We want a hand soap pump for kitchen sinks, with a tray beside it for the sponge. It sits in a hole in the sink or worktop and draws washing-up liquid straight from the shop's own bottle in the cupboard, so nobody refills anything. People who rent or refit a kitchen would buy it. Plan on 200,000 a year. It will sell for about 10 euros, so parts and assembly should stay near 2.50. We're a plastics moulder with a little turning and wire work. We have no unscrewing cores, and our side cores only pull square to the mould's opening.

Most sinks have a 25 mm hole. Some only have a spare 35 mm tap hole, and I'd like those too. Decks run from 1 mm steel to 18 mm board. Keep it under 110 mm above the deck and under 150 g in all. The bottle's floor can be 600 mm below the deck. Bottles have 24-410 or 28-410 necks, and some mouths are only 14 mm clear inside. A press should give 1.5 to 3 mL for no more than 35 N, and somebody leaning on it with 150 N mustn't break it. A new one should give soap within 20 presses. After that it should answer the first press next morning, and after a bottle change.

The soap must land at least 50 mm out from the hole's centre, in the bowl or on the sponge as the user likes. The tray takes an 85 by 60 mm sponge, lets it drain, and carries 10 N at its far end. Everything lives with detergent and hot splashes. If the pump clogs, I want it out from above, without anyone lying in the cupboard.

## Design

**Where the pump can sit**

The hole and the height fight over the same part, the pump barrel. I first settle the dose. A 14.6 mm bore has 167 mm² of area, and with a 13 mm stroke it gives 2.2 mL, mid-range. A 12 mm bore would need about 19 mm of stroke. Each extra millimetre of stroke counts twice in the height, once in the barrel and once in the stem, so that pump would stand about 12 mm taller and use up the whole 110 mm.

The barrel is 17.2 mm outside. Below the deck, inside the threaded shank, it would need a shank of nearly 24 mm with its wall and thread. That leaves about half a millimetre a side in a 25 mm hole. So the barrel goes above the deck, in a hollow column, and the shank only takes the hose and the end of its barbed tail. It can then be G1/2, 20.8 mm over the crests, with a 14 mm bore. The head is a deep skirt that slides over the column and keeps splashes out. Its cap tops out 97.5 mm above the deck.

The whole pump is a cartridge that drops into the column from above and rests on its own flange. An O-ring, 17 x 1.5, holds it by friction, so a pull on the head brings pump and hose up together. A screwed-in cartridge would hold harder, but it needs a second thread and a tool.

**Getting soap up 600 mm and keeping it there**

The hose is bought silicone, 5 mm bore, 8 mm outside, 0.8 m long. It holds 16 mL, or a little over seven full strokes. An 8 mm bore would hold 40 mL, 18 strokes before any loss to trapped air, which is too close to 20.

One valve under the piston would pump, but the hose could drain overnight or when the bottle is changed. I add a second one at the hose's foot. Both are loose stainless balls on 60 degree cones, bought for little, and a third ball in the stem is the outlet. The foot ball has a light spring, because the foot may lie on its side in the bottle. It opens at about 5 kPa: 0.047 N over a 3.46 mm seat.

The foot valve is turned from 10 mm stainless bar, so it passes a 14 mm mouth and its 6 g or so keeps the hose down. A PP one would weigh under 1 g and hold nothing down. The valve's PP seat has four feet that keep the inlet off the bottle's floor. A soft silicone stopper stretches over both neck sizes, grips the hose and has a vent.

**Force in the hand**

The return spring is 1 mm stainless wire, 11.6 mm outside, with 8 active coils, so about 0.92 N/mm. From 45 mm free it is fitted at 30 mm, giving 14 N, and pressed to 17 mm, giving 26 N. Suction is 6 kPa of lift plus 5 kPa for the foot valve, which is 1.8 N on the piston. Thick soap also drags in the hose: at 0.5 Pa s and 1 mL/s about 26 kPa, or 4.4 N. The rest goes to friction. The piston is LDPE with two thin lips, 0.22 mm over the bore, running in silicone oil.

When somebody leans on the head, the spring must not take it. The stem's foot lands on the roof of the spring guide, on the barrel's floor, before the coils close at about 10 mm. The foot's ring is 16 mm², so 150 N gives 9 MPa. The barrel then hangs from its flange, and its thinnest section, behind the O-ring groove, has 53 mm² and sees 3 MPa. PP yields near 30 MPa, so it takes both. The skirt still clears the tray's sleeve by 1 mm.

**Tray and spout**

A tray on its own feet needs free deck, which many sinks lack. I hang it from the column on an arm and a 28 mm sleeve. Twelve splines above the flange hold its angle. Lifted clear of them, it turns and drops back in 30 degree steps. The sleeve has 0.2 mm of play, which lets the far end move about 1 mm. At 10 N the arm's root carries 10 x 125 = 1250 Nmm, about 5 MPa in its U section. I estimate 9 MPa at the worst corner and 2.3 mm of sag, to be tested.

The head turns freely, so the spout can point at the bowl or the sponge. It reaches 60 mm from the axis. A one-piece spout with a bent-down tip needs a slanted core, so I split it lengthwise into two shells and weld them.

**Clamping without an unscrewing core**

The shank's thread is formed by two jaws. The nut cannot be opened that way. Instead it has a single turn of thread, formed by two straight pins that meet on a ramp. The turn has about 96 mm² in shear, and squeezing the 6 mm silicone washer by 0.7 mm takes around 250 N, so it sees 2.6 MPa.

**Making and assembling**

At 200,000 a year the plastics are all injection moulded: ABS for what shows and for the nut, PP inside except for the LDPE piston. ABS under high steady tension can crack in detergent, so the head's spigot presses into the PP stem and is squeezed. The barrel lies in the mould's parting so that bead, groove and barbs need no slides, and its piston run is left without draft. The tray needs a slide for each long side. The stopper is compression moulded, the washer die-cut, the springs coiled. The 2.50 euros decide the rest: metal only in balls, springs and foot valve, a snapped cylinder cap, and a hose held by barbs without clips.

The tray goes over the column, then washer and nut from below. The cartridge is built apart: O-ring, inlet ball, guide, spring, oiled piston on its stem, snap cap, outlet ball. The hose is fed up through the body and pushed on the barbs, and the cartridge drops in. Spout and cap are cemented to the head, which is pressed into the stem. Last come the stopper and the foot valve. In the kitchen the hose comes off its barbs and is fed up through the clamped shank, since the 27 mm stopper is too wide for the washer and nut.

**Check against the brief**

- Height: met, 97.5 mm. Mass: met, about 129 g summed from the volumes.
- 25 mm hole: met; the washer still overlaps by 3 mm with the shank hard to one side.
- 35 mm hole: missed. The 39 mm flange covers it only if the shank is centred by hand, and the 36 mm washer then bears on 0.5 mm. Covering it off centre takes a 50 mm flange; I keep the smaller parts for the common hole. Off centre, the washer covers holes up to about 28 mm. Before it is sold for 35 mm holes, the pump needs a wide, stiff washer below the deck with a step that centres the shank; its seal, its fit on 1 mm steel and its cost are still to be worked out. The model doesn't have this washer yet.
- Decks: met. At 18 mm, washer and nut end 37.8 mm down a 40 mm shank.
- 600 mm lift: met on length with 0.8 m of hose, but a deeper cupboard leaves little to spare. The head's return in thick soap is to be tested; a 6 mm bore would halve the drag.
- Necks and 14 mm mouth: met on size (10 mm valve, stopper 24 mm inside); the stopper's grip is to be tested. The 1.5 mm vent sits 6.6 mm off the stopper's axis, close beside the part that grips the hose. At 8 mm the rim of a 14 mm mouth would cover it all with the stopper pushed right home, and a bottle that gets no air stops giving soap. At 6.6 mm about four fifths of the hole stays open.
- Dose: met, 2.2 mL.
- Press force: about 29 N oiled and up to 34 N with thick soap, by estimate. An unoiled pump with the tightest lips would need about 37 N and miss, so the oil is not optional. If detergent washes it off in use, the lips need less than 0.22 mm. To be tested.
- 150 N lean: to be tested. For a push on the axis, the stem's foot and the barrel's wall hold by the sums above, but these leave out the bending of the barrel's floor, the guide's roof and the head's roof, which must be worked out before release. Off centre, the skirt also has to lean on the column.
- First soap within 20 presses: to be tested; I expect ten to fifteen. First press next morning and after a bottle change: both to be tested.
- Reach: met, 60 mm, to bowl or sponge.
- Sponge: met, with about 95 by 66 mm at the floor and slots to drain. The long 114 mm sponges don't fit.
- Tray load: not shown yet. The 9 MPa is far below ABS's yield of about 40 MPa, but detergent lowers what it bears for long. That and the sag are to be tested, and the arm thickened if it fails.
- Out from above: met in layout for the pump; the pull, perhaps 15 to 35 N, is to be tested. The stopper won't pass the shank, so a clogged foot valve has to be reached at the bottle. Whether that will do is still to be asked; if not, the stopper must release the hose from above.
- Detergent and hot splashes: to be tested, the cemented ABS joints and the clamped shank first.
- Cost: not costed; parts and assembly must be priced against 2.50 euros before tooling. The single-turn nut, snap cap, bought balls and clipless hose serve it.

Two weak spots remain. A sharp jerk can pull the hose off its barbs and drop it into the cupboard; its hold has to be measured, and a clip added if it is weak. The barrel's parting line also crosses the O-ring groove, which I accept because that ring only grips and seals no soap.

design.py (build123d, millimetres) builds the pieces and their assembly, and ends with product, the parts list, where each made piece names the folder of its shop programs. Its other words: bodies: what moves as one, the first standing still; joins: how the copies of a body hold; joints: a tree, each at 0 in the pose drawn; after: joints that move first; holds_by: the pair that keeps a setting, or hand, or load; flexible: thin and springy; stops: copies that meet at the end of a range; springs: their two ends; order: each copy with the way it comes from, and how far; show: about six seconds of the product at work; stands: false if it is held, hung or bolted down; mounted: what a wall, door or bench holds; comes_out: pulls right out; tube: a soft hose that may be pinched shut; in_place: wound, tied or threaded where it sits; carries: the load of its use; yearly: how many are made in a year; spec: the ratings, loads, sizes and flows of such a product; turn: leaves its place by turning; lead: screwed in along its way; tolerances: datums, sizes and fits that matter, by piece.

FILE: design.py
"""Sink soap pump with a sponge tray, an extension tube and a foot valve."""
from math import cos, radians, sin, tan

from build123d import *


DRAFT = 0.5
GRIP = 0.08  # press fits, on the diameter
PLAY = 0.2  # running and slip fits, on the diameter
GLUE = 0.15  # cemented seats, on the diameter
EDGE = 0.4  # lead-in chamfers
ROUND = 0.8  # corners of the mouldings

# Body; heights count from the underside of its flange
THREAD_D, PITCH, THREAD_H, FLANK = 20.955, 1.814, 1.162, 27.5  # G1/2, ISO 228 class B
SHANK_UNDER, NUT_OVER, TURNS = 0.2, 0.1, 22
SHANK_L = 40
SHANK_BORE = 14
FLANGE_D, FLANGE_T, FLANGE_RIM = 39, 3, 1.6
COLUMN_D = 24.6
COLUMN_H, COLUMN_BORE, COLUMN_LEAD, COLUMN_SEAT = 58, 19.5, 1.2, 6
SPLINES, SPLINE_D, SPLINE_H, SPLINE_OUT = 12, 2, 5, 0.6  # they set the tray's angle
DECK_Z = 230.2  # the flange over the foot valve's lowest point

# Washer, squeezed to WASHER_SET, and wing nut
WASHER_D, WASHER_BORE, WASHER_T, WASHER_SET = 36, 21, 6, 5.3
NUT_D, NUT_H, NUT_FLANGE, NUT_AF, WING_T, NUT_TURN = 37.5, 14.5, 3, 25, 2.5, 9
NUT_START, NUT_GAP = 2, 12  # pitches down to the start of its thread, and degrees left open between the ends

# Tray
SLEEVE_D, SLEEVE_H = 29.5, 28
ARM_W, ARM_H, ARM_WALL = 22, 15, 2.2
ARM_R = 1.5  # where the arm meets the basket
TRAY_L, TRAY_W, TRAY_H, TRAY_R = 108, 76, 25, 16
TRAY_X, TRAY_Z = 85.5, 10.5  # middle of its underside, from the foot of the sleeve
ROOT_X, ROOT_H, ROOT_RIBS, ROOT_RIB = 40.5, 20, 5, 1.5  # the double wall behind the arm
TRAY_WALL, TRAY_FLOOR, TRAY_DRAFT, ROOM_DRAFT = 2, 2.2, 1, 3
WINDOW_L, SILL_H, WINDOW_TOP, PANEL_L, PANEL_INSET = 83, 4.5, 14, 97, 2.2
SLOTS, SLOT_W, SLOT_PITCH = 8, 3, 6.2
BAYS, BAY_L, BAY_PITCH = 3, 24, 28  # cross bars in the floor

# Head, head cap and spout
STROKE, SWIVEL = 13, 54
SKIRT_Z, SKIRT_D, SKIRT_H = 45, 28.5, 47
SKIRT_BORE, ROOF_T = 24.4, 2
HUB_D, SPIGOT_D, SPIGOT_L, RISER_D, PORT_D, BYPASS_W, BYPASS_H = 9.6, 6.6, 10, 3.5, 3, 2.4, 2.5
CAP_D, CAP_H, CAP_RIM = 32, 7.5, 3
CAP_LIP, CAP_WALL, NOTCH_PLAY = 2, 2, 0.5
SPOUT_Z, SPOUT_D, SPOUT_WALL, SPOUT_EDGE = 86.3, 8.5, 2.5, 0.6
SPOUT_RISE, SPOUT_DROP, SPOUT_BEND = 11, 38, 10
SPOUT_ROOT, SPOUT_RUN, SPOUT_TIP = 12.5, 31.5, 16.5  # its three legs, from corner to corner
SPOUT_X, BOSS_W, KEY_L, KEY_DEPTH, LAP_W, LAP_H = 3.5, 11.6, 3, 0.8, 1.2, 1

# Pump cartridge: 2.2 mL a stroke; the spring gives 14 N at rest and 26 N pressed
BORE, BORE_L, BARREL_WALL, BARREL_L, LIP_D, LIP_T = 14.6, 25, 1.3, 44.5, 22.6, 1.5
MOUTH_D, RIM_D, RIM_H, BEAD, BEAD_DOWN = 15.5, 17.6, 6.5, 0.4, 2.8
RING_BORE, RING_CORD, GROOVE_W, GROOVE_DOWN = 17, 1.5, 2, 3
COVER_D, BUSH_L, BUSH_WALL, LUGS, LUG_ARC = 21, 14, 1.1, 3, 40
STEM_D, STEM_BORE, THROAT_D, COLLAR_D, COLLAR_H, PIN_D, HEAD_GAP = 10, 4, 3, 11.8, 5, 7, 1
WEB_H, BOSS_D, BOSS_H, HUB_GRIP = 2, 9, 5, 0.2
SEAL_H, SEAL_FOOT, SEAL_T, SEAL_TIP, SEAL_TAPER, SEAL_BAND, SEAL_GRIP = 4.5, 13.8, 0.8, 0.4, 1.5, 0.3, 0.22
GUIDE_D, GUIDE_BORE, GUIDE_H, GUIDE_T, BRIDGE_W = 9.2, 7, 9, 1.5, 1.2
SPRING_D, WIRE, COILS, SPRING_FREE = 11.6, 1, 8, 45
SEAT_ANGLE = 30  # half the cone of each ball seat
INLET_BALL, INLET_SUNK, BALL, LIFT, BALL_PLAY, RIB_W = 5, 1, 4, 2, 0.3, 1
NIPPLE_D, NIPPLE_L, BARB_D, BARB_L, BARB_LAND, BARB_TIP = 5.4, 15, 6.4, 4, 0.3, 4.8  # for a hose of 5 bore

# Tube, stopper and foot valve
TUBE_D, TUBE_BORE, LOOP_TURN, END_DIP, END_SWING = 8, 5, 25, 39, 22
LOOP = [(2.5, 0, -45), (16, 0, -92), (55, 0, -151), (136, 0, -189), (184, 0, -174), (219, 0, -106), (206, 0, -63),
        (138, 0, -27), (69, -6, -52), (37, -11, -108), (53, -17, -163)]
TUBE_END, END_STRAIGHT = (103, -34, -218), 17
STOPPER_D, STOPPER_H, STOPPER_TAPER, STOPPER_R = 27, 16, 3, 2.5
STOPPER_WALL, STOPPER_LEAD = 1.5, 3  # it stretches over 24-410 and 28-410 bottle necks
GLAND_D, GLAND_H, GLAND_BORE, VENT_D, VENT_AT = 11.5, 6, 7.6, 1.5, 6.6  # the vent opens inside a 14 mm mouth
VALVE_D, VALVE_L, VALVE_EDGE, NECK_D, NECK_L = 10, 9.5, 0.8, 7.5, 4.5
VALVE_BORE, CHAMBER_L, POCKET_D, POCKET_L, TAIL_L = 7, 8.5, 4, 3.5, 10.5
SEAT_H, FEET_H, FOOT_LIFT = 3.5, 0.7, 1.5
CHECK_D, CHECK_WIRE, CHECK_COILS, CHECK_FREE = 3.6, 0.22, 6, 7.8  # the foot ball's spring


def lean(length, angle=DRAFT):
    """How far a drafted wall moves over this length."""
    return length * tan(radians(angle))


def seat_height(ball, d):
    """Height over a seated ball's centre at which its cone is d across."""
    return d / 2 / tan(radians(SEAT_ANGLE)) - ball / 2 / sin(radians(SEAT_ANGLE))


def rim_height(ball, d):
    """Height of a hole's rim over the centre of a ball that lies against it."""
    return (ball**2 - d**2) ** 0.5 / 2


STOP_Z = COLUMN_H + RIM_H + LIP_T - BUSH_L  # underside of the cylinder cap's bush, the upper stop
STEM_L = BUSH_L + STROKE + HEAD_GAP
PISTON_Z = STOP_Z - COLLAR_H - WEB_H
FLOOR_Z = COLUMN_H - BARREL_L
FLOOR_R = BORE / 2 - lean(STOP_Z - BORE_L - FLOOR_Z)
STEM_FOOT = FLOOR_Z + GUIDE_H + STROKE  # the stem ends a stroke over the spring guide, the lower stop
SPRING_L = PISTON_Z - FLOOR_Z - GUIDE_T
INLET_Z = FLOOR_Z - INLET_SUNK
OUTLET_Z = STOP_Z + STEM_L - SPIGOT_L - rim_height(BALL, RISER_D) - LIFT
NIPPLE_Z = INLET_Z - INLET_BALL
CAP_Z = SKIRT_Z + SKIRT_H - CAP_LIP
SPLINE_AT = COLUMN_D / 2 + SPLINE_OUT - SPLINE_D / 2
TRAY_LIFT = SKIRT_Z - FLANGE_T - SLEEVE_H
SKIRT_TOP_R = SKIRT_D / 2 - lean(SKIRT_H)
CHECK_Z = SEAT_H + rim_height(BALL, CHECK_D - 2 * CHECK_WIRE)
CHECK_L = CHAMBER_L + POCKET_L - CHECK_Z


def barbs(tip, way, count):
    """Outline of a hose tail's barbs, from its tip up (1) or down (-1)."""
    points = [(BARB_TIP / 2, tip)]
    for barb in range(1, count + 1):
        back = tip + way * barb * BARB_L
        points += [(BARB_D / 2, back - way * BARB_LAND), (BARB_D / 2, back), (NIPPLE_D / 2, back)]
    return points


def thread_turn(foot, turn=360):
    """A turn of the thread's profile, from this radius inward: the shank's groove, or the nut's rib."""
    tip = PITCH / 4 - lean(THREAD_H / 2, FLANK)
    base = tip + lean(THREAD_H + 0.1, FLANK)
    with BuildPart() as thread:
        with BuildLine():
            Helix(PITCH, PITCH * turn / 360, foot)
        with BuildSketch(Plane.XZ):
            Polygon((foot + 0.1, -base), (foot - THREAD_H, -tip), (foot - THREAD_H, tip), (foot + 0.1, base), align=None)
        sweep(is_frenet=True)
    return thread.part


def make_body():
    """Column, deck flange and threaded shank."""
    shank, column, bore, top = (THREAD_D - SHANK_UNDER) / 2, COLUMN_D / 2, COLUMN_BORE / 2, COLUMN_H - FLANGE_T
    with BuildPart() as body:
        with BuildSketch(Plane.XZ) as section:
            Polygon((FLANGE_D / 2, 0), (FLANGE_D / 2, FLANGE_RIM), (SLEEVE_D / 2, FLANGE_T), (column, FLANGE_T),
                    (column - lean(top - EDGE), COLUMN_H - EDGE), (column - lean(top) - EDGE, COLUMN_H),
                    (bore + EDGE, COLUMN_H), (bore, COLUMN_H - COLUMN_LEAD),
                    (bore - lean(COLUMN_SEAT), COLUMN_H - COLUMN_LEAD - COLUMN_SEAT), (bore - lean(top) - PLAY / 2, FLANGE_T),
                    (SHANK_BORE / 2, -FLANGE_T), (SHANK_BORE / 2 + lean(SHANK_L), -SHANK_L),
                    (shank - THREAD_H - EDGE / 2, -SHANK_L), (shank, THREAD_H - SHANK_L), (shank, 0), align=None)
            fillet(section.vertices().group_by(Axis.X)[-1].sort_by(Axis.Y)[-1], ROUND)
        revolve(axis=Axis.Z)
        # Splines for the tray
        with BuildSketch(Plane.XY.offset(FLANGE_T)), PolarLocations(SPLINE_AT, SPLINES):
            Circle(SPLINE_D / 2)
        extrude(amount=SPLINE_H, taper=2 * DRAFT)
        # G1/2, moulded between two jaws
        groove, first = thread_turn(shank), -WASHER_SET - PITCH * NUT_TURN / 360
        for turn in range(TURNS):
            add(Pos(0, 0, first - turn * PITCH) * groove, mode=Mode.SUBTRACT)
    return body.part


def make_washer():
    with BuildPart() as washer:
        with BuildSketch():
            Circle(WASHER_D / 2)
            Circle(WASHER_BORE / 2, mode=Mode.SUBTRACT)
        extrude(amount=WASHER_T)
    return washer.part


def make_nut():
    """Flange, eight-sided hub and four wings. The bore rides on the shank's crests."""
    bore, start = (THREAD_D + NUT_OVER) / 2, -NUT_START * PITCH
    with BuildPart() as nut:
        with BuildSketch():
            Circle(NUT_D / 2)
        extrude(amount=-NUT_FLANGE, taper=DRAFT)
        with BuildSketch(Plane.XY.offset(-NUT_FLANGE)) as grip:
            RegularPolygon(NUT_AF / 2, 8, major_radius=False)
            Rectangle(NUT_D - 2 * EDGE, WING_T)
            Rectangle(WING_T, NUT_D - 2 * EDGE)
            fillet(grip.vertices(), EDGE)
        extrude(amount=NUT_FLANGE - NUT_H, taper=DRAFT)
        with BuildSketch(Plane.XZ):
            Polygon((0, 0), (bore + EDGE, 0), (bore, -EDGE), (bore, start), (bore + lean(NUT_H + start), EDGE - NUT_H),
                    (bore + EDGE, -NUT_H), (0, -NUT_H), align=None)
        revolve(axis=Axis.Z, mode=Mode.SUBTRACT)
        # One turn of G1/2 in the stiff flange, which two straight pins can form
        add(Pos(0, 0, start) * thread_turn(bore, 360 - NUT_GAP))
    return nut.part


def tray_room():
    """The inside of the basket; it steps in behind the two window panels and behind the arm."""
    with BuildPart() as room:
        with BuildSketch(Plane((TRAY_X, 0, TRAY_Z + TRAY_H))):
            RectangleRounded(TRAY_L - 2 * TRAY_WALL, TRAY_W - 2 * TRAY_WALL, TRAY_R - TRAY_WALL)
        extrude(amount=TRAY_FLOOR - TRAY_H, taper=ROOM_DRAFT)
        fillet(room.edges().group_by(Axis.Z)[0], ROUND)
        side, ledge = TRAY_W / 2 - PANEL_INSET - TRAY_WALL, TRAY_Z + WINDOW_TOP + TRAY_WALL - EDGE
        with BuildSketch(Plane.YZ):
            Polygon((side - lean(ledge - TRAY_Z, ROOM_DRAFT), TRAY_Z), (TRAY_W, TRAY_Z), (TRAY_W, ledge), (side, ledge), align=None)
            mirror(about=Plane.YZ)
        extrude(amount=TRAY_X + TRAY_L, mode=Mode.SUBTRACT)
        with BuildSketch(Plane.XZ) as root:
            floor, top = TRAY_Z + TRAY_FLOOR, TRAY_Z + ROOT_H
            Polygon((0, TRAY_Z), (ROOT_X + TRAY_FLOOR + ROUND, TRAY_Z), (ROOT_X, floor + ROUND), (ROOT_X - lean(ROOT_H), top), (0, top), align=None)
            fillet(root.vertices().group_by(Axis.Y)[-1], ROUND)
        extrude(amount=TRAY_W, both=True, mode=Mode.SUBTRACT)
    return room.part


def tray_slots():
    """Drain slots along the floor, the last of which run up through the far wall; and the cells of the double wall."""
    with BuildPart() as slots:
        with BuildSketch(Plane((TRAY_X, 0, TRAY_Z))):
            with GridLocations(BAY_PITCH, SLOT_PITCH, BAYS, SLOTS):
                SlotOverall(BAY_L, SLOT_W)
            with Locations((TRAY_L / 2, 0)), GridLocations(0, SLOT_PITCH, 1, SLOTS):
                SlotOverall(BAY_L, SLOT_W)
        extrude(amount=WINDOW_TOP, taper=DRAFT)
        with BuildSketch(Plane.XY.offset(TRAY_Z)):
            inset = TRAY_WALL + lean(TRAY_H, TRAY_DRAFT)
            with Locations((TRAY_X, 0)):
                RectangleRounded(TRAY_L - 2 * inset, TRAY_W - 2 * inset, TRAY_R - inset)
            Rectangle(2 * (ROOT_X - TRAY_WALL), TRAY_W, mode=Mode.INTERSECT)
            with GridLocations(0, (ARM_W - ARM_WALL) / 2, 1, ROOT_RIBS):
                Rectangle(2 * ROOT_X, ROOT_RIB, mode=Mode.SUBTRACT)
        extrude(amount=ROOT_H - TRAY_WALL, taper=DRAFT)
    return slots.part


def tray_window(side):
    """A sunk flat panel in one long side, with its window."""
    panel = Plane((TRAY_X, side * (TRAY_W / 2 - PANEL_INSET), TRAY_Z), x_dir=(-side, 0, 0), z_dir=(0, side, 0))
    with BuildPart() as window:
        with BuildSketch(panel):
            Rectangle(PANEL_L, WINDOW_TOP, align=(Align.CENTER, Align.MIN))
        extrude(amount=PANEL_INSET)
        with BuildSketch(panel), Locations((0, (SILL_H + WINDOW_TOP) / 2)):
            Rectangle(WINDOW_L, WINDOW_TOP - SILL_H)
        extrude(amount=-2 * TRAY_WALL)
    return window.part


def make_tray():
    wall_x = TRAY_X - TRAY_L / 2
    with BuildPart() as tray:
        # Basket
        with BuildSketch(Plane((TRAY_X, 0, TRAY_Z + TRAY_H))):
            RectangleRounded(TRAY_L, TRAY_W, TRAY_R)
        extrude(amount=-TRAY_H, taper=TRAY_DRAFT)
        fillet(tray.edges().group_by(Axis.Z)[0] + tray.edges().group_by(Axis.Z)[-1], ROUND)
        # The window panels run on flat past the start of the corners
        with BuildSketch(Plane((TRAY_X, 0, TRAY_Z))):
            Rectangle(PANEL_L, TRAY_W - 2 * PANEL_INSET)
            Rectangle(PANEL_L, TRAY_W - TRAY_R, mode=Mode.SUBTRACT)
        extrude(amount=WINDOW_TOP)
        # Arm, cored from below
        with BuildSketch(Plane.YZ.offset(wall_x + TRAY_WALL / 2)) as arm:
            side, foot, under = ARM_W / 2, SLEEVE_H - ARM_H, SLEEVE_H - ARM_WALL
            Polygon((0, under), (side - ARM_WALL - lean(ARM_H, 2), under), (side - ARM_WALL, foot), (side - lean(ARM_H), foot),
                    (side, SLEEVE_H), (0, SLEEVE_H), align=None)
            fillet([v for v in arm.vertices() if v.X > 0 and v.Y > foot], ROUND)
            mirror(about=Plane.YZ)
        extrude(amount=-wall_x)
        fillet([e for e in tray.edges(Select.NEW) if e.center().Z > foot], ARM_R)
        # Sleeve: it slips over the column and drops onto the splines
        with BuildSketch(Plane.XY.offset(SLEEVE_H)):
            Circle(SLEEVE_D / 2)
        extrude(amount=-SLEEVE_H, taper=DRAFT)
        with BuildSketch():
            Circle((COLUMN_D + PLAY) / 2)
        extrude(amount=SLEEVE_H, taper=DRAFT, mode=Mode.SUBTRACT)
        with BuildSketch(), PolarLocations(SPLINE_AT, SPLINES):
            Circle((SPLINE_D + PLAY) / 2)
        extrude(amount=SPLINE_H + EDGE, taper=2 * DRAFT, mode=Mode.SUBTRACT)
        add([tray_room(), tray_slots(), tray_window(1), tray_window(-1)], mode=Mode.SUBTRACT)
    return tray.part


def spout_key(play=0):
    """The flat on the spout's root, which sets its depth and keeps its tip pointing down."""
    with BuildPart() as key, Locations((0, KEY_DEPTH - SPOUT_D / 2 - play, 0)):
        Box(2 * KEY_L, SPOUT_D, SPOUT_D, align=(Align.CENTER, Align.MAX, Align.CENTER))
    return key.part


def spout_socket():
    """The room of the side core: the spout's keyed socket, and the port to the riser."""
    seat = (SPOUT_D + GLUE) / 2
    with BuildPart() as socket:
        with BuildSketch():
            Polygon((-SPOUT_X, 0), (CAP_D, 0), (CAP_D, seat + lean(CAP_D)), (-EDGE, seat), (-EDGE, PORT_D / 2),
                    (-SPOUT_X, PORT_D / 2 - lean(SPOUT_X, 1)), align=None)
        revolve(axis=Axis.X)
        add(spout_key(GLUE / 2), mode=Mode.SUBTRACT)
    return Pos(SPOUT_X, 0, SPOUT_Z - SKIRT_Z) * socket.part


def make_head():
    roof, shoulder, spout = SKIRT_H - ROOF_T, STOP_Z + STEM_L - SKIRT_Z, SPOUT_Z - SKIRT_Z
    end, spigot = shoulder - SPIGOT_L, (SPIGOT_D + GRIP) / 2
    with BuildPart() as head:
        # Skirt, roof and hub; the spigot is pressed into the stem, so that the wet ABS is squeezed and not stretched
        with BuildSketch(Plane.XZ) as section:
            Polygon((0, end), (spigot - EDGE, end), (spigot - lean(SPIGOT_L - 2 * EDGE), end + 2 * EDGE), (spigot, shoulder), (HUB_D / 2, shoulder),
                    (HUB_D / 2 + lean(roof - shoulder), roof), (SKIRT_BORE / 2 - lean(roof), roof), (SKIRT_BORE / 2, EDGE),
                    (SKIRT_BORE / 2 + EDGE, 0), (SKIRT_D / 2, 0), (SKIRT_TOP_R, SKIRT_H - EDGE), (SKIRT_TOP_R - EDGE, SKIRT_H),
                    (0, SKIRT_H), align=None)
            fillet(section.vertices().filter_by_position(Axis.Y, roof, roof), ROUND)
        revolve(axis=Axis.Z)
        # The boss that leads to the spout
        with BuildSketch(Plane.YZ.offset(SPOUT_X / 2)):
            with BuildLine():
                belly, root = CenterArc((0, spout), BOSS_W / 2, 180, 180), BOSS_W / 2 + lean(roof - spout, 2)
                Polyline(belly @ 1, (root, roof), (-root, roof), belly @ 0)
            make_face()
        extrude(amount=(SKIRT_BORE - SPOUT_X) / 2)
        # Riser; soap passes the lifted ball through the slot
        with BuildSketch(Plane.XY.offset(end)):
            Circle(RISER_D / 2)
        extrude(amount=roof - end, taper=DRAFT, mode=Mode.SUBTRACT)
        with BuildSketch(Plane.XY.offset(end)):
            Rectangle(HUB_D, BYPASS_W)
        extrude(amount=BYPASS_H, taper=2 * DRAFT, mode=Mode.SUBTRACT)
        add(spout_socket(), mode=Mode.SUBTRACT)
    return head.part


def make_head_cap():
    rim, seat = CAP_D / 2 - CAP_RIM / 2, SKIRT_TOP_R + GLUE / 2
    with BuildPart() as cap:
        with BuildSketch(Plane.XZ):
            with BuildLine():
                edge = CenterArc((rim, CAP_RIM / 2), CAP_RIM / 2, -90, 135)
                TangentArc((0, CAP_H), edge @ 1, tangent=(1, 0))
                inside = TangentArc((0, CAP_H - CAP_WALL), (seat - CAP_WALL, CAP_LIP), tangent=(1, 0))
                Polyline(inside @ 1, (seat, CAP_LIP), (seat, 0), edge @ 0)
                Line((0, CAP_H), inside @ 0)
            make_face()
        revolve(axis=Axis.Z)
        # The rim is notched over the spout
        with BuildSketch(Plane.YZ), Locations((0, SPOUT_Z - CAP_Z)):
            Circle((SPOUT_D + NOTCH_PLAY) / 2)
        extrude(amount=CAP_D, mode=Mode.SUBTRACT)
    return cap.part


def spout_line():
    """Corners of the spout's centre line."""
    root = Vector(SPOUT_ROOT, 0, 0)
    knee = root + Vector(SPOUT_RUN, 0, 0).rotate(Axis.Y, -SPOUT_RISE)
    return Vector(), root, knee, knee + Vector(SPOUT_TIP, 0, 0).rotate(Axis.Y, SPOUT_DROP)


def spout_shell(side):
    """Half of the spout: on -Y with a rebate along both edges, on +Y with the lips that are welded into it."""
    # Two shells, since one moulding needs a slanted core for the tip
    bore = SPOUT_D / 2 - SPOUT_WALL
    with BuildPart() as shell:
        with BuildLine() as line:
            FilletPolyline(*spout_line(), radius=SPOUT_BEND)
        with BuildSketch(Plane.YZ):
            Circle(SPOUT_D / 2)
            Circle(bore, mode=Mode.SUBTRACT)
        sweep()
        chamfer([end.outer_wire().edge() for end in shell.faces().filter_by(GeomType.PLANE)], SPOUT_EDGE)
        split(bisect_by=Plane((0, 0, 0), z_dir=(0, side, 0)))
        with BuildSketch(Plane.YZ):
            Rectangle(LAP_H, 2 * (bore + LAP_W), align=(Align.MAX, Align.CENTER))
            if side > 0:
                Rectangle(2 * LAP_H, 2 * bore, mode=Mode.SUBTRACT)
        sweep(path=line.line, mode=Mode.ADD if side > 0 else Mode.SUBTRACT)
    return shell.part


def make_spout():
    return spout_shell(-1) - spout_key()


def make_spout_cover():
    return spout_shell(1)

def make_cylinder():
    """The pump's barrel, which drops into the column; its origin is the underside of the flange."""
    bore, rim, land, throat = BORE / 2, RIM_D / 2, (COLUMN_BORE - PLAY) / 2 - lean(2 * GROOVE_DOWN), THROAT_D / 2
    step, nipple, bead = STOP_Z - COLUMN_H, NIPPLE_Z - COLUMN_H, RIM_H - BEAD_DOWN
    end, cone = nipple - NIPPLE_L, (INLET_SUNK + INLET_BALL) * tan(radians(SEAT_ANGLE))
    with BuildPart() as cylinder:
        with BuildSketch(Plane.XZ):
            Polygon(
                # Flange, and the rim with the bead for the cap
                (LIP_D / 2, 0), (LIP_D / 2, LIP_T - EDGE), (rim, LIP_T), (rim, bead - BEAD), (rim + BEAD, bead),
                (rim + BEAD, RIM_H - 3 * BEAD), (rim, RIM_H),
                # Lead-in, the bore (parallel where the piston runs), ball seat and inlet
                (MOUTH_D / 2, RIM_H), (bore, step), (bore, step - BORE_L), (FLOOR_R, -BARREL_L), (cone, -BARREL_L),
                (throat, INLET_Z - COLUMN_H + seat_height(INLET_BALL, THROAT_D)), (throat + lean(NIPPLE_L + INLET_BALL), end),
                # Hose tail, barrel, and the land that slips into the column
                *barbs(end, 1, 3), (NIPPLE_D / 2, nipple + 1), (cone + 0.5, -BARREL_L - LIP_T - 1), (FLOOR_R + BARREL_WALL, -BARREL_L - LIP_T + EDGE),
                (bore + BARREL_WALL, step), (land, step + 1), (land, 0), align=None)
            with Locations((RING_BORE / 2, -GROOVE_DOWN)):
                Rectangle(GROOVE_W, GROOVE_W, align=(Align.MIN, Align.CENTER), mode=Mode.SUBTRACT)
        revolve(axis=Axis.Z)
    return cylinder.part


def make_o_ring():
    """Its friction keeps the cartridge in the column until it is lifted out by the head."""
    with BuildPart() as ring:
        Torus((RING_BORE + RING_CORD) / 2, RING_CORD / 2)
    return ring.part


def make_cylinder_cap():
    """Snaps over the cylinder's rim. Its bush guides the stem and is the upper stop; the play round the stem is the vent."""
    hole, under, catch = (STEM_D + PLAY) / 2, BUSH_L - LIP_T, RIM_D / 2 + PLAY / 4
    wall, bead, hem = catch + BEAD, under - BEAD_DOWN + PLAY / 4, under - RIM_H + LIP_T + EDGE
    with BuildPart() as cap:
        with BuildSketch(Plane.XZ):
            Polygon((hole + EDGE / 2, 0), (hole + BUSH_WALL, 0), (hole + BUSH_WALL + lean(under), under),
                    (wall, under), (wall + lean(under - hem, 1), hem), (COVER_D / 2, hem), (COVER_D / 2 - lean(RIM_H, 1), BUSH_L),
                    (hole - lean(BUSH_L), BUSH_L), (hole, EDGE), align=None)
        revolve(axis=Axis.Z)
        # Lugs, ramped both ways: they lead in at 18 degrees and hold at 45
        for lug in range(LUGS):
            with BuildSketch(Plane.XZ.rotated((0, 0, 360 * lug / LUGS))):
                Polygon((wall + PLAY, bead + PLAY), (catch, bead - BEAD), (catch, bead - 1.5 * BEAD), (wall, hem), (wall + PLAY, hem), align=None)
            revolve(axis=Axis.Z, revolution_arc=LUG_ARC)
    return cap.part


def make_stem():
    """A hollow rod with the outlet ball's seat; its origin is the top of the collar. Its foot lands on the spring guide."""
    ball, end, mouth = OUTLET_Z - STOP_Z, STEM_FOOT - STOP_Z, SPIGOT_D / 2
    throat, pin, chamber = ball + seat_height(BALL, THROAT_D), PIN_D / 2 - lean(-COLLAR_H - end), mouth - lean(STEM_L - ball - 1.5)
    with BuildPart() as stem:
        with BuildSketch(Plane.XZ):
            Polygon((STEM_BORE / 2 + lean(throat - end), end), (pin - EDGE / 2, end), (pin, end + EDGE), (PIN_D / 2, -COLLAR_H),
                    (COLLAR_D / 2 - lean(COLLAR_H, 1), -COLLAR_H), (COLLAR_D / 2, 0), (STEM_D / 2, 0), (STEM_D / 2 - lean(STEM_L), STEM_L),
                    (mouth + EDGE / 2, STEM_L), (mouth - lean(EDGE), STEM_L - EDGE),
                    (chamber, ball + seat_height(BALL, 2 * chamber)), (THROAT_D / 2, throat), (THROAT_D / 2, throat - 1),
                    (STEM_BORE / 2, throat - 2), align=None)
        revolve(axis=Axis.Z)
    return stem.part


def make_piston():
    """Runs in silicone oil. The web's rim bears in the bore; the thin lower lip seals under pressure, the upper one under suction."""
    hub, lip, foot = (PIN_D - HUB_GRIP) / 2, (BORE + SEAL_GRIP) / 2, SEAL_FOOT / 2
    knee = lip - (lip - foot) * SEAL_TAPER / SEAL_H - SEAL_T
    lower = [(foot - SEAL_T, 0), (knee, SEAL_TAPER - SEAL_H), (lip - SEAL_TIP, -SEAL_H), (lip, -SEAL_H), (lip, SEAL_BAND - SEAL_H),
             (foot, -EDGE), ((BORE - PLAY) / 2, 0)]
    upper = [(r, WEB_H - z) for r, z in reversed(lower)]
    with BuildPart() as piston:
        with BuildSketch(Plane.XZ):
            Polygon((hub - lean(WEB_H + BOSS_H), -BOSS_H), (BOSS_D / 2 - lean(BOSS_H, 1), -BOSS_H), (BOSS_D / 2, 0),
                    *lower, *upper, (hub, WEB_H), align=None)
        revolve(axis=Axis.Z)
    return piston.part


def make_spring_guide():
    """The spring holds it on the cylinder's floor. Its roof stops the stem, and backs it while the head is pressed on."""
    bridge, roof = INLET_BALL / 2 + LIFT - INLET_SUNK, GUIDE_H - GUIDE_T
    flange, post, cage = FLOOR_R - PLAY / 2, GUIDE_D / 2, GUIDE_BORE / 2
    with BuildPart() as guide:
        with BuildSketch(Plane.XZ):
            Polygon((cage, 0), (flange, 0), (flange, GUIDE_T), (post, GUIDE_T), (post - lean(roof), GUIDE_H - EDGE), (post - EDGE, GUIDE_H),
                    (STEM_BORE / 2 + EDGE / 2, GUIDE_H), (STEM_BORE / 2 + EDGE, roof), (cage - lean(roof), roof), align=None)
        revolve(axis=Axis.Z)
        # Four ribs guide the inlet ball, and a bridge stops it
        with BuildSketch(Plane.XY.offset(roof)), PolarLocations(INLET_BALL / 2 + BALL_PLAY, 4, start_angle=45):
            Rectangle(1.5 * RIB_W, RIB_W, align=(Align.MIN, Align.CENTER))
        extrude(amount=-roof, taper=DRAFT)
        with BuildSketch(Plane.XY.offset(GUIDE_H)):
            Rectangle(GUIDE_BORE + EDGE, BRIDGE_W)
        extrude(amount=bridge - GUIDE_H, taper=DRAFT)
    return guide.part


def make_spring(d=SPRING_D, wire=WIRE, length=SPRING_L):
    with BuildPart() as spring:
        with BuildSketch():
            Circle(d / 2)
            Circle(d / 2 - wire, mode=Mode.SUBTRACT)
        extrude(amount=length)
    return spring.part


def make_valve_spring():
    """Seats the foot ball whichever way the valve lies; it opens at 5 kPa."""
    return make_spring(CHECK_D, CHECK_WIRE, CHECK_L)


def make_ball(d):
    with BuildPart() as ball:
        Sphere(d / 2)
    return ball.part


def tube_end():
    """The tube's free end; Z points back into the tube."""
    return Plane(TUBE_END, z_dir=Vector(-1, 0, 0).rotate(Axis.Y, END_DIP).rotate(Axis.Z, -END_SWING))


def make_tube():
    """Silicone hose, 5 x 8, from the cylinder's barb round one loop to the foot valve."""
    end = tube_end()
    with BuildPart() as tube:
        with BuildLine():
            first = Line((0, 0, NIPPLE_Z), (0, 0, NIPPLE_Z - NIPPLE_L - BARB_L))
            last = Line(end.offset(END_STRAIGHT).origin, end.origin)
            Spline(first @ 1, *LOOP, last @ 0, tangents=(first % 1, last % 0), tangent_scalars=(1, 1))
        with BuildSketch(Plane.XY.offset(NIPPLE_Z)):
            Circle(TUBE_D / 2)
            Circle(TUBE_BORE / 2, mode=Mode.SUBTRACT)
        sweep(is_frenet=True)
    return tube.part


def make_stopper():
    """A soft cap for the bottle, with a flared mouth; its gland grips the tube, and a hole lets air in."""
    rim, roof, gland = STOPPER_D / 2, STOPPER_H - STOPPER_WALL, STOPPER_H - GLAND_H
    with BuildPart() as stopper:
        with BuildSketch(Plane.XZ) as section:
            Polygon((rim, 0), (rim - lean(STOPPER_H, STOPPER_TAPER), STOPPER_H), (GLAND_BORE / 2, STOPPER_H), (GLAND_BORE / 2, gland),
                    (GLAND_D / 2 - lean(GLAND_H, STOPPER_TAPER), gland), (GLAND_D / 2, roof), (rim - STOPPER_WALL - lean(roof, STOPPER_TAPER), roof),
                    (rim - STOPPER_WALL, STOPPER_LEAD), (rim - STOPPER_WALL / 2, 0), align=None)
            fillet(section.vertices().group_by(Axis.Y)[-1].sort_by(Axis.X)[-1], STOPPER_R)
            fillet(section.vertices().sort_by(Axis.X)[-1], EDGE)
        revolve(axis=Axis.Z)
        with Locations((VENT_AT, 0)):
            Hole(VENT_D / 2)
    return stopper.part


def make_valve_body():
    """The weighted tip, its neck and its hose tail in one piece."""
    bore, outside, pocket, neck = VALVE_BORE / 2, VALVE_D / 2, CHAMBER_L + POCKET_L, VALVE_L + NECK_L
    with BuildPart() as valve:
        with BuildSketch(Plane.XZ):
            Polygon((bore + EDGE / 2, 0), (outside - VALVE_EDGE, 0), (outside, VALVE_EDGE), (outside, VALVE_L - VALVE_EDGE),
                    (outside - VALVE_EDGE, VALVE_L), (NECK_D / 2, VALVE_L), (NECK_D / 2, neck), (NIPPLE_D / 2, neck),
                    *reversed(barbs(neck + TAIL_L, -1, 2)), (THROAT_D / 2, neck + TAIL_L), (THROAT_D / 2, pocket),
                    (POCKET_D / 2, pocket), (POCKET_D / 2, CHAMBER_L), (bore, CHAMBER_L), (bore, EDGE), align=None)
        revolve(axis=Axis.Z)
    return valve.part


def make_valve_seat():
    """Pressed into the tip until its four fingers meet the floor. They guide the ball; four feet keep the inlet off the bottle's floor."""
    plug, cage = (VALVE_BORE + GRIP) / 2, BALL / 2 + BALL_PLAY
    with BuildPart() as seat:
        with BuildSketch(Plane.XZ):
            Polygon((THROAT_D / 2, 0), (plug, 0), (plug, SEAT_H - EDGE), (plug - EDGE / 2, SEAT_H), (BALL / 2 / cos(radians(SEAT_ANGLE)), SEAT_H),
                    (THROAT_D / 2, SEAT_H + seat_height(BALL, THROAT_D)), align=None)
        revolve(axis=Axis.Z)
        for base, height in ((SEAT_H, CHAMBER_L - SEAT_H), (0, -FEET_H)):
            with BuildSketch(Plane.XY.offset(base)):
                Rectangle(VALVE_BORE, 1.5 * RIB_W)
                Rectangle(1.5 * RIB_W, VALVE_BORE)
                Circle(plug - EDGE / 2, mode=Mode.INTERSECT)
                Circle(cage + EDGE / 8, mode=Mode.SUBTRACT)
            extrude(amount=height, taper=DRAFT)
    return seat.part


deck = Location((0, 0, DECK_Z))
swivel = deck * Rot(0, 0, 180 + SWIVEL)
spout = swivel * Pos(SPOUT_X, 0, SPOUT_Z)
loop = deck * Rot(0, 0, LOOP_TURN)
foot = loop * tube_end().location
valve = foot * Pos(0, 0, -NECK_L - VALVE_L)

if __name__ == "__main__":
    small_ball = make_ball(BALL)
    assembly = Compound(children=[
        deck * make_body(),  # Body-1
        deck * Pos(0, 0, -(WASHER_SET + WASHER_T) / 2) * make_washer(),  # Washer-1
        deck * Location((0, 0, -WASHER_SET), NUT_TURN) * make_nut(),  # Nut-1
        deck * Pos(0, 0, FLANGE_T) * make_tray(),  # Tray-1
        deck * Pos(0, 0, COLUMN_H) * make_cylinder(),  # Cylinder-1
        deck * Pos(0, 0, COLUMN_H - GROOVE_DOWN) * make_o_ring(),  # O-ring-1
        deck * Pos(0, 0, INLET_Z) * make_ball(INLET_BALL),  # Inlet ball-1
        deck * Pos(0, 0, FLOOR_Z) * make_spring_guide(),  # Spring guide-1
        deck * Pos(0, 0, FLOOR_Z + GUIDE_T) * make_spring(),  # Spring-1
        deck * Pos(0, 0, PISTON_Z) * make_piston(),  # Piston-1
        deck * Pos(0, 0, STOP_Z) * make_stem(),  # Stem-1
        deck * Pos(0, 0, STOP_Z) * make_cylinder_cap(),  # Cylinder cap-1
        deck * Pos(0, 0, OUTLET_Z) * small_ball,  # Outlet ball-1
        swivel * Pos(0, 0, SKIRT_Z) * make_head(),  # Head-1
        swivel * Pos(0, 0, CAP_Z) * make_head_cap(),  # Head cap-1
        spout * make_spout(),  # Spout-1
        spout * make_spout_cover(),  # Spout cover-1
        loop * make_tube(),  # Tube-1
        foot * make_stopper(),  # Stopper-1
        valve * make_valve_body(),  # Valve body-1
        valve * make_valve_seat(),  # Valve seat-1
        valve * Pos(0, 0, SEAT_H) * small_ball,  # Foot ball-1
        valve * Pos(0, 0, CHECK_Z) * make_valve_spring(),  # Valve spring-1
    ])


def on_axis(z):
    return [0, 0, DECK_Z + z]


def in_valve(z):
    return (valve * Pos(0, 0, z)).position


def made(folder, material, finish, **more):
    return {"folder": folder, "material": material, "finish": finish, **more}


UP, DOWN = [0, 0, 1], [0, 0, -1]
BLACK, WHITE = "black plastic", "white plastic"
into_tube = Plane(foot).z_dir
inlet = in_valve(SEAT_H - BALL / 2 - 0.15)  # in the valve seat's throat, before the foot ball
chamber = on_axis((FLOOR_Z + PISTON_Z) / 2)
knee, tip = spout_line()[2:]
outlet = (spout * Pos((tip + knee) / 2)).position

product = {
    "name": "sink soap pump with sponge tray",
    "yearly": 200000,
    "pieces": {
        "Body": made("body", "ABS", BLACK),
        "Washer": made("washer", "silicone", "#f0f0f2 rubber"),
        "Nut": made("nut", "ABS", BLACK),
        "Tray": made("tray", "ABS", BLACK),
        "Cylinder": made("cylinder", "PP", WHITE),
        "Cylinder cap": made("cylinder_cap", "PP", WHITE),
        "Stem": made("stem", "PP", WHITE),
        "Piston": made("piston", "LDPE", WHITE, flexible=True),  # only its lips and boss give, not its web
        "Spring guide": made("spring_guide", "PP", WHITE),
        "Spring": made("spring", "stainless steel 304", "stainless steel"),
        "Head": made("head", "ABS", BLACK),
        "Head cap": made("head_cap", "ABS", BLACK),
        "Spout": made("spout", "ABS", BLACK),
        "Spout cover": made("spout_cover", "ABS", BLACK),
        "Stopper": made("stopper", "silicone", "#2fa8e6 rubber"),
        "Valve body": made("valve_body", "stainless steel 303", "stainless steel"),
        "Valve seat": made("valve_seat", "PP", WHITE),
        "Valve spring": made("valve_spring", "stainless steel 304", "stainless steel"),
        "O-ring": {"bought": "ORING 17x1.5", "material": "rubber EPDM"},
        "Inlet ball": {"bought": "stainless ball 5", "finish": "stainless steel", "material": "stainless steel 316"},
        "Outlet ball": {"bought": "stainless ball 4", "finish": "stainless steel", "material": "stainless steel 316"},
        "Foot ball": {"bought": "stainless ball 4", "finish": "stainless steel", "material": "stainless steel 316"},
        "Tube": {"bought": "silicone hose 5 x 8, 0.8 m", "material": "silicone", "finish": "#dde3e8 rubber",
                 "flexible": True, "tube": TUBE_D, "grams": 28},
    },
    "bodies": {
        "frame": ["Body-1"],  # the hose is limp, and hangs from it with stopper and foot valve
        "plunger": ["Head-1", "Head cap-1", "Spout-1", "Spout cover-1", "Stem-1", "Piston-1"],
        "tray": ["Tray-1"],
        "nut": ["Nut-1"],
        "inlet ball": ["Inlet ball-1"],
        "outlet ball": ["Outlet ball-1"],
        "foot ball": ["Foot ball-1"],
    },
    "joins": [
        ["Cylinder-1", "Body-1", "rests"],  # on its flange; the whole pump lifts out upward, with the hose
        ["Head-1", "Stem-1", "press"], ["Valve seat-1", "Valve body-1", "press"],
        ["Piston-1", "Stem-1", "press"],  # the spring also holds it against the collar
        ["Spring guide-1", "Cylinder-1", "rests"],  # the spring holds it down
        ["Cylinder cap-1", "Cylinder-1", "snap"],
        ["Spout cover-1", "Spout-1", "weld"],  # ultrasonic; the energy director on the lips melts away
        ["Head cap-1", "Head-1", "glue"], ["Spout-1", "Head-1", "glue"], ["Spout cover-1", "Head-1", "glue"],
        ["Tube-1", "Cylinder-1", "press"], ["Valve body-1", "Tube-1", "press"],  # the hose is stretched over the barbs
        ["Stopper-1", "Tube-1", "press"],  # it grips by friction, and is slid along the hose to suit the bottle
    ],
    "joints": [
        {"name": "pump", "type": "turn-slide", "on": "frame", "moves": "plunger", "at": on_axis(STOP_Z), "axis": DOWN,
         "range": {"slide": [0, STROKE], "turn": [-180, 180]}},
        # Lifted off the splines, the tray turns; it drops back on them every 30 degrees
        {"name": "tray", "type": "turn-slide", "on": "frame", "moves": "tray", "at": on_axis(FLANGE_T), "axis": UP,
         "range": {"slide": [0, TRAY_LIFT], "turn": [-180, 180]}, "after": {"tray.slide": SPLINE_H + 1}, "holds_by": ["Tray-1", "Body-1"]},
        {"name": "clamp", "type": "screw", "on": "frame", "moves": "nut", "at": on_axis(-WASHER_SET), "axis": DOWN, "pitch": PITCH,
         "range": [0, round(360 * (SHANK_L - WASHER_SET) / PITCH)], "comes_out": True, "holds_by": ["Washer-1", "Nut-1"]},
        # The balls lie loose in their cages, and roll as well as lift
        {"name": "inlet valve", "type": "slide", "on": "frame", "moves": "inlet ball", "at": on_axis(INLET_Z), "axis": UP,
         "range": [0, LIFT], "holds_by": "load"},
        {"name": "outlet valve", "type": "slide", "on": "plunger", "moves": "outlet ball", "at": on_axis(OUTLET_Z), "axis": UP,
         "range": [0, LIFT], "holds_by": "load"},
        {"name": "foot valve", "type": "slide", "on": "frame", "moves": "foot ball", "at": in_valve(SEAT_H), "axis": into_tube,
         "range": [0, FOOT_LIFT], "holds_by": "load"},
    ],
    "stops": [
        {"joint": "pump.slide", "at": 0, "between": ["Stem-1", "Cylinder cap-1"]},
        {"joint": "pump.slide", "at": STROKE, "between": ["Stem-1", "Spring guide-1"]},
        {"joint": "tray.slide", "at": 0, "between": ["Tray-1", "Body-1"]},
        {"joint": "tray.slide", "at": TRAY_LIFT, "between": ["Tray-1", "Head-1"]},
        {"joint": "inlet valve", "at": 0, "between": ["Inlet ball-1", "Cylinder-1"]},
        {"joint": "inlet valve", "at": LIFT, "between": ["Inlet ball-1", "Spring guide-1"]},
        {"joint": "outlet valve", "at": 0, "between": ["Outlet ball-1", "Stem-1"]},
        {"joint": "outlet valve", "at": LIFT, "between": ["Outlet ball-1", "Head-1"]},
        {"joint": "foot valve", "at": 0, "between": ["Foot ball-1", "Valve seat-1"]},
    ],
    "springs": [{"copy": "Spring-1", "from": ["frame", on_axis(FLOOR_Z + GUIDE_T)], "to": ["plunger", on_axis(PISTON_Z)]},
                {"copy": "Valve spring-1", "from": ["foot ball", in_valve(CHECK_Z)], "to": ["frame", in_valve(CHECK_Z + CHECK_L)]}],
    "order": [
        {"put": ["Body-1"]},
        {"put": ["Tray-1"], "from": UP, "travel": 65},
        {"put": ["Washer-1"], "from": DOWN, "travel": 45},
        {"put": ["Nut-1"], "from": DOWN, "travel": 40, "lead": PITCH, "at": on_axis(0)},
        {"group": "cartridge", "steps": [
            {"put": ["Cylinder-1"]},
            {"put": ["O-ring-1"], "from": DOWN, "travel": 70},
            {"put": ["Inlet ball-1"], "from": UP, "travel": 60},
            {"put": ["Spring guide-1"], "from": UP, "travel": 55},
            {"put": ["Spring-1"], "from": UP, "travel": 55},
            {"group": "rod", "steps": [{"put": ["Stem-1"]}, {"put": ["Piston-1"], "from": DOWN, "travel": 15}]},
            {"put": ["@rod"], "from": UP, "travel": 35},  # with silicone oil on lips, bore and O-ring
            {"put": ["Cylinder cap-1"], "from": UP, "travel": 30},
            {"put": ["Outlet ball-1"], "from": UP, "travel": 20}]},
        {"put": ["Tube-1"], "in_place": "threaded"},  # fed up through the body and pushed on the barbs above it
        {"put": ["@cartridge"], "from": UP, "travel": 75},
        {"group": "head", "steps": [
            {"put": ["Head-1"]},
            {"group": "spout", "steps": [{"put": ["Spout-1"]}, {"put": ["Spout cover-1"], "from": Plane(spout).y_dir, "travel": 5}]},
            {"put": ["@spout"], "from": Plane(spout).x_dir, "travel": 15},
            {"put": ["Head cap-1"], "from": UP, "travel": 10}]},
        {"put": ["@head"], "from": UP, "travel": 40},  # the stem sinks onto the spring guide, which backs it
        {"put": ["Stopper-1"], "from": -into_tube, "travel": 20},
        {"group": "foot valve", "steps": [
            {"put": ["Valve body-1"]},
            {"put": ["Valve spring-1"], "from": -into_tube, "travel": 15},
            {"put": ["Foot ball-1"], "from": -into_tube, "travel": 10},
            {"put": ["Valve seat-1"], "from": -into_tube, "travel": 12}]},
        {"put": ["@foot valve"], "from": -into_tube, "travel": 15},
    ],
    "show": [
        {"move": {"pump.slide": STROKE, "outlet valve": LIFT}, "seconds": 1},
        {"move": {"outlet valve": 0}, "seconds": 0.2},
        {"move": {"pump.slide": 0, "inlet valve": LIFT, "foot valve": FOOT_LIFT}, "seconds": 1},
        {"move": {"inlet valve": 0, "foot valve": 0, "pump.turn": -60}, "seconds": 1},
        {"move": {"pump.slide": STROKE, "outlet valve": LIFT}, "seconds": 1},
        {"move": {"outlet valve": 0}, "seconds": 0.2},
        {"move": {"pump.slide": 0, "inlet valve": LIFT, "foot valve": FOOT_LIFT}, "seconds": 1},
        {"move": {"inlet valve": 0, "foot valve": 0, "pump.turn": 0}, "seconds": 1},
    ],
    "carries": [{"on": ["Tray-1"], "newtons": 10}],
    "stands": False,
    "mounted": ["Body-1"],
    "tolerances": {
        "Body": {"features": [{"at": [COLUMN_BORE / 2 - lean(GROOVE_DOWN - COLUMN_LEAD), 0, COLUMN_H - GROOVE_DOWN], "size": [-0.07, 0.07]}]},
        "Cylinder": {"features": [{"at": [BORE / 2, 0, PISTON_Z - COLUMN_H], "size": [-0.06, 0.06]},
                                  {"at": [0, RING_BORE / 2, -GROOVE_DOWN], "size": [-0.07, 0.07]}]},
        "Piston": {"features": [{"at": [(BORE + SEAL_GRIP) / 2, 0, z], "size": [-0.06, 0.06]}
                                for z in (SEAL_BAND / 2 - SEAL_H, WEB_H + SEAL_H - SEAL_BAND / 2)]},
        "Stem": {"features": [{"at": [SPIGOT_D / 2 - lean(3), 0, STEM_L - 3], "size": [-0.06, 0.02]}]},
        "Head": {"features": [{"at": [(SPIGOT_D + GRIP) / 2 - lean(3), 0, STOP_Z + STEM_L - SKIRT_Z - 3], "size": [-0.02, 0.06]}]},
        "Valve body": {"features": [{"at": [VALVE_BORE / 2, 0, 2], "size": "H8"}]},
        "Valve seat": {"features": [{"at": [(VALVE_BORE + GRIP) / 2, 0, 2], "size": [-0.02, 0.07]}]},
    },

    "spec": {
        "work": [{"drive": "pump.slide", "by": "hand", "out": "pump.slide", "travel": STROKE, "newtons": 8}],
        "loads": [{"on": "Tray-1", "newtons": 10, "way": DOWN, "at": [TRAY_X + TRAY_L / 2 - 1, 0, DECK_Z + FLANGE_T + TRAY_Z + TRAY_H]},
                  {"on": "Head cap-1", "newtons": 150, "way": DOWN, "at": on_axis(CAP_Z + CAP_H)}],
        "flows": [{"of": "soapy water", "bar": 0.5, "in": inlet, "out": chamber, "bore": 2.5,
                   "open": {"foot valve": FOOT_LIFT, "inlet valve": LIFT}, "shut": {"foot valve": 0, "inlet valve": 0}},
                  {"of": "soapy water", "bar": 1, "in": chamber, "out": outlet, "bore": 2.5,
                   "open": {"outlet valve": LIFT}, "shut": {"outlet valve": 0}}],
    },
}
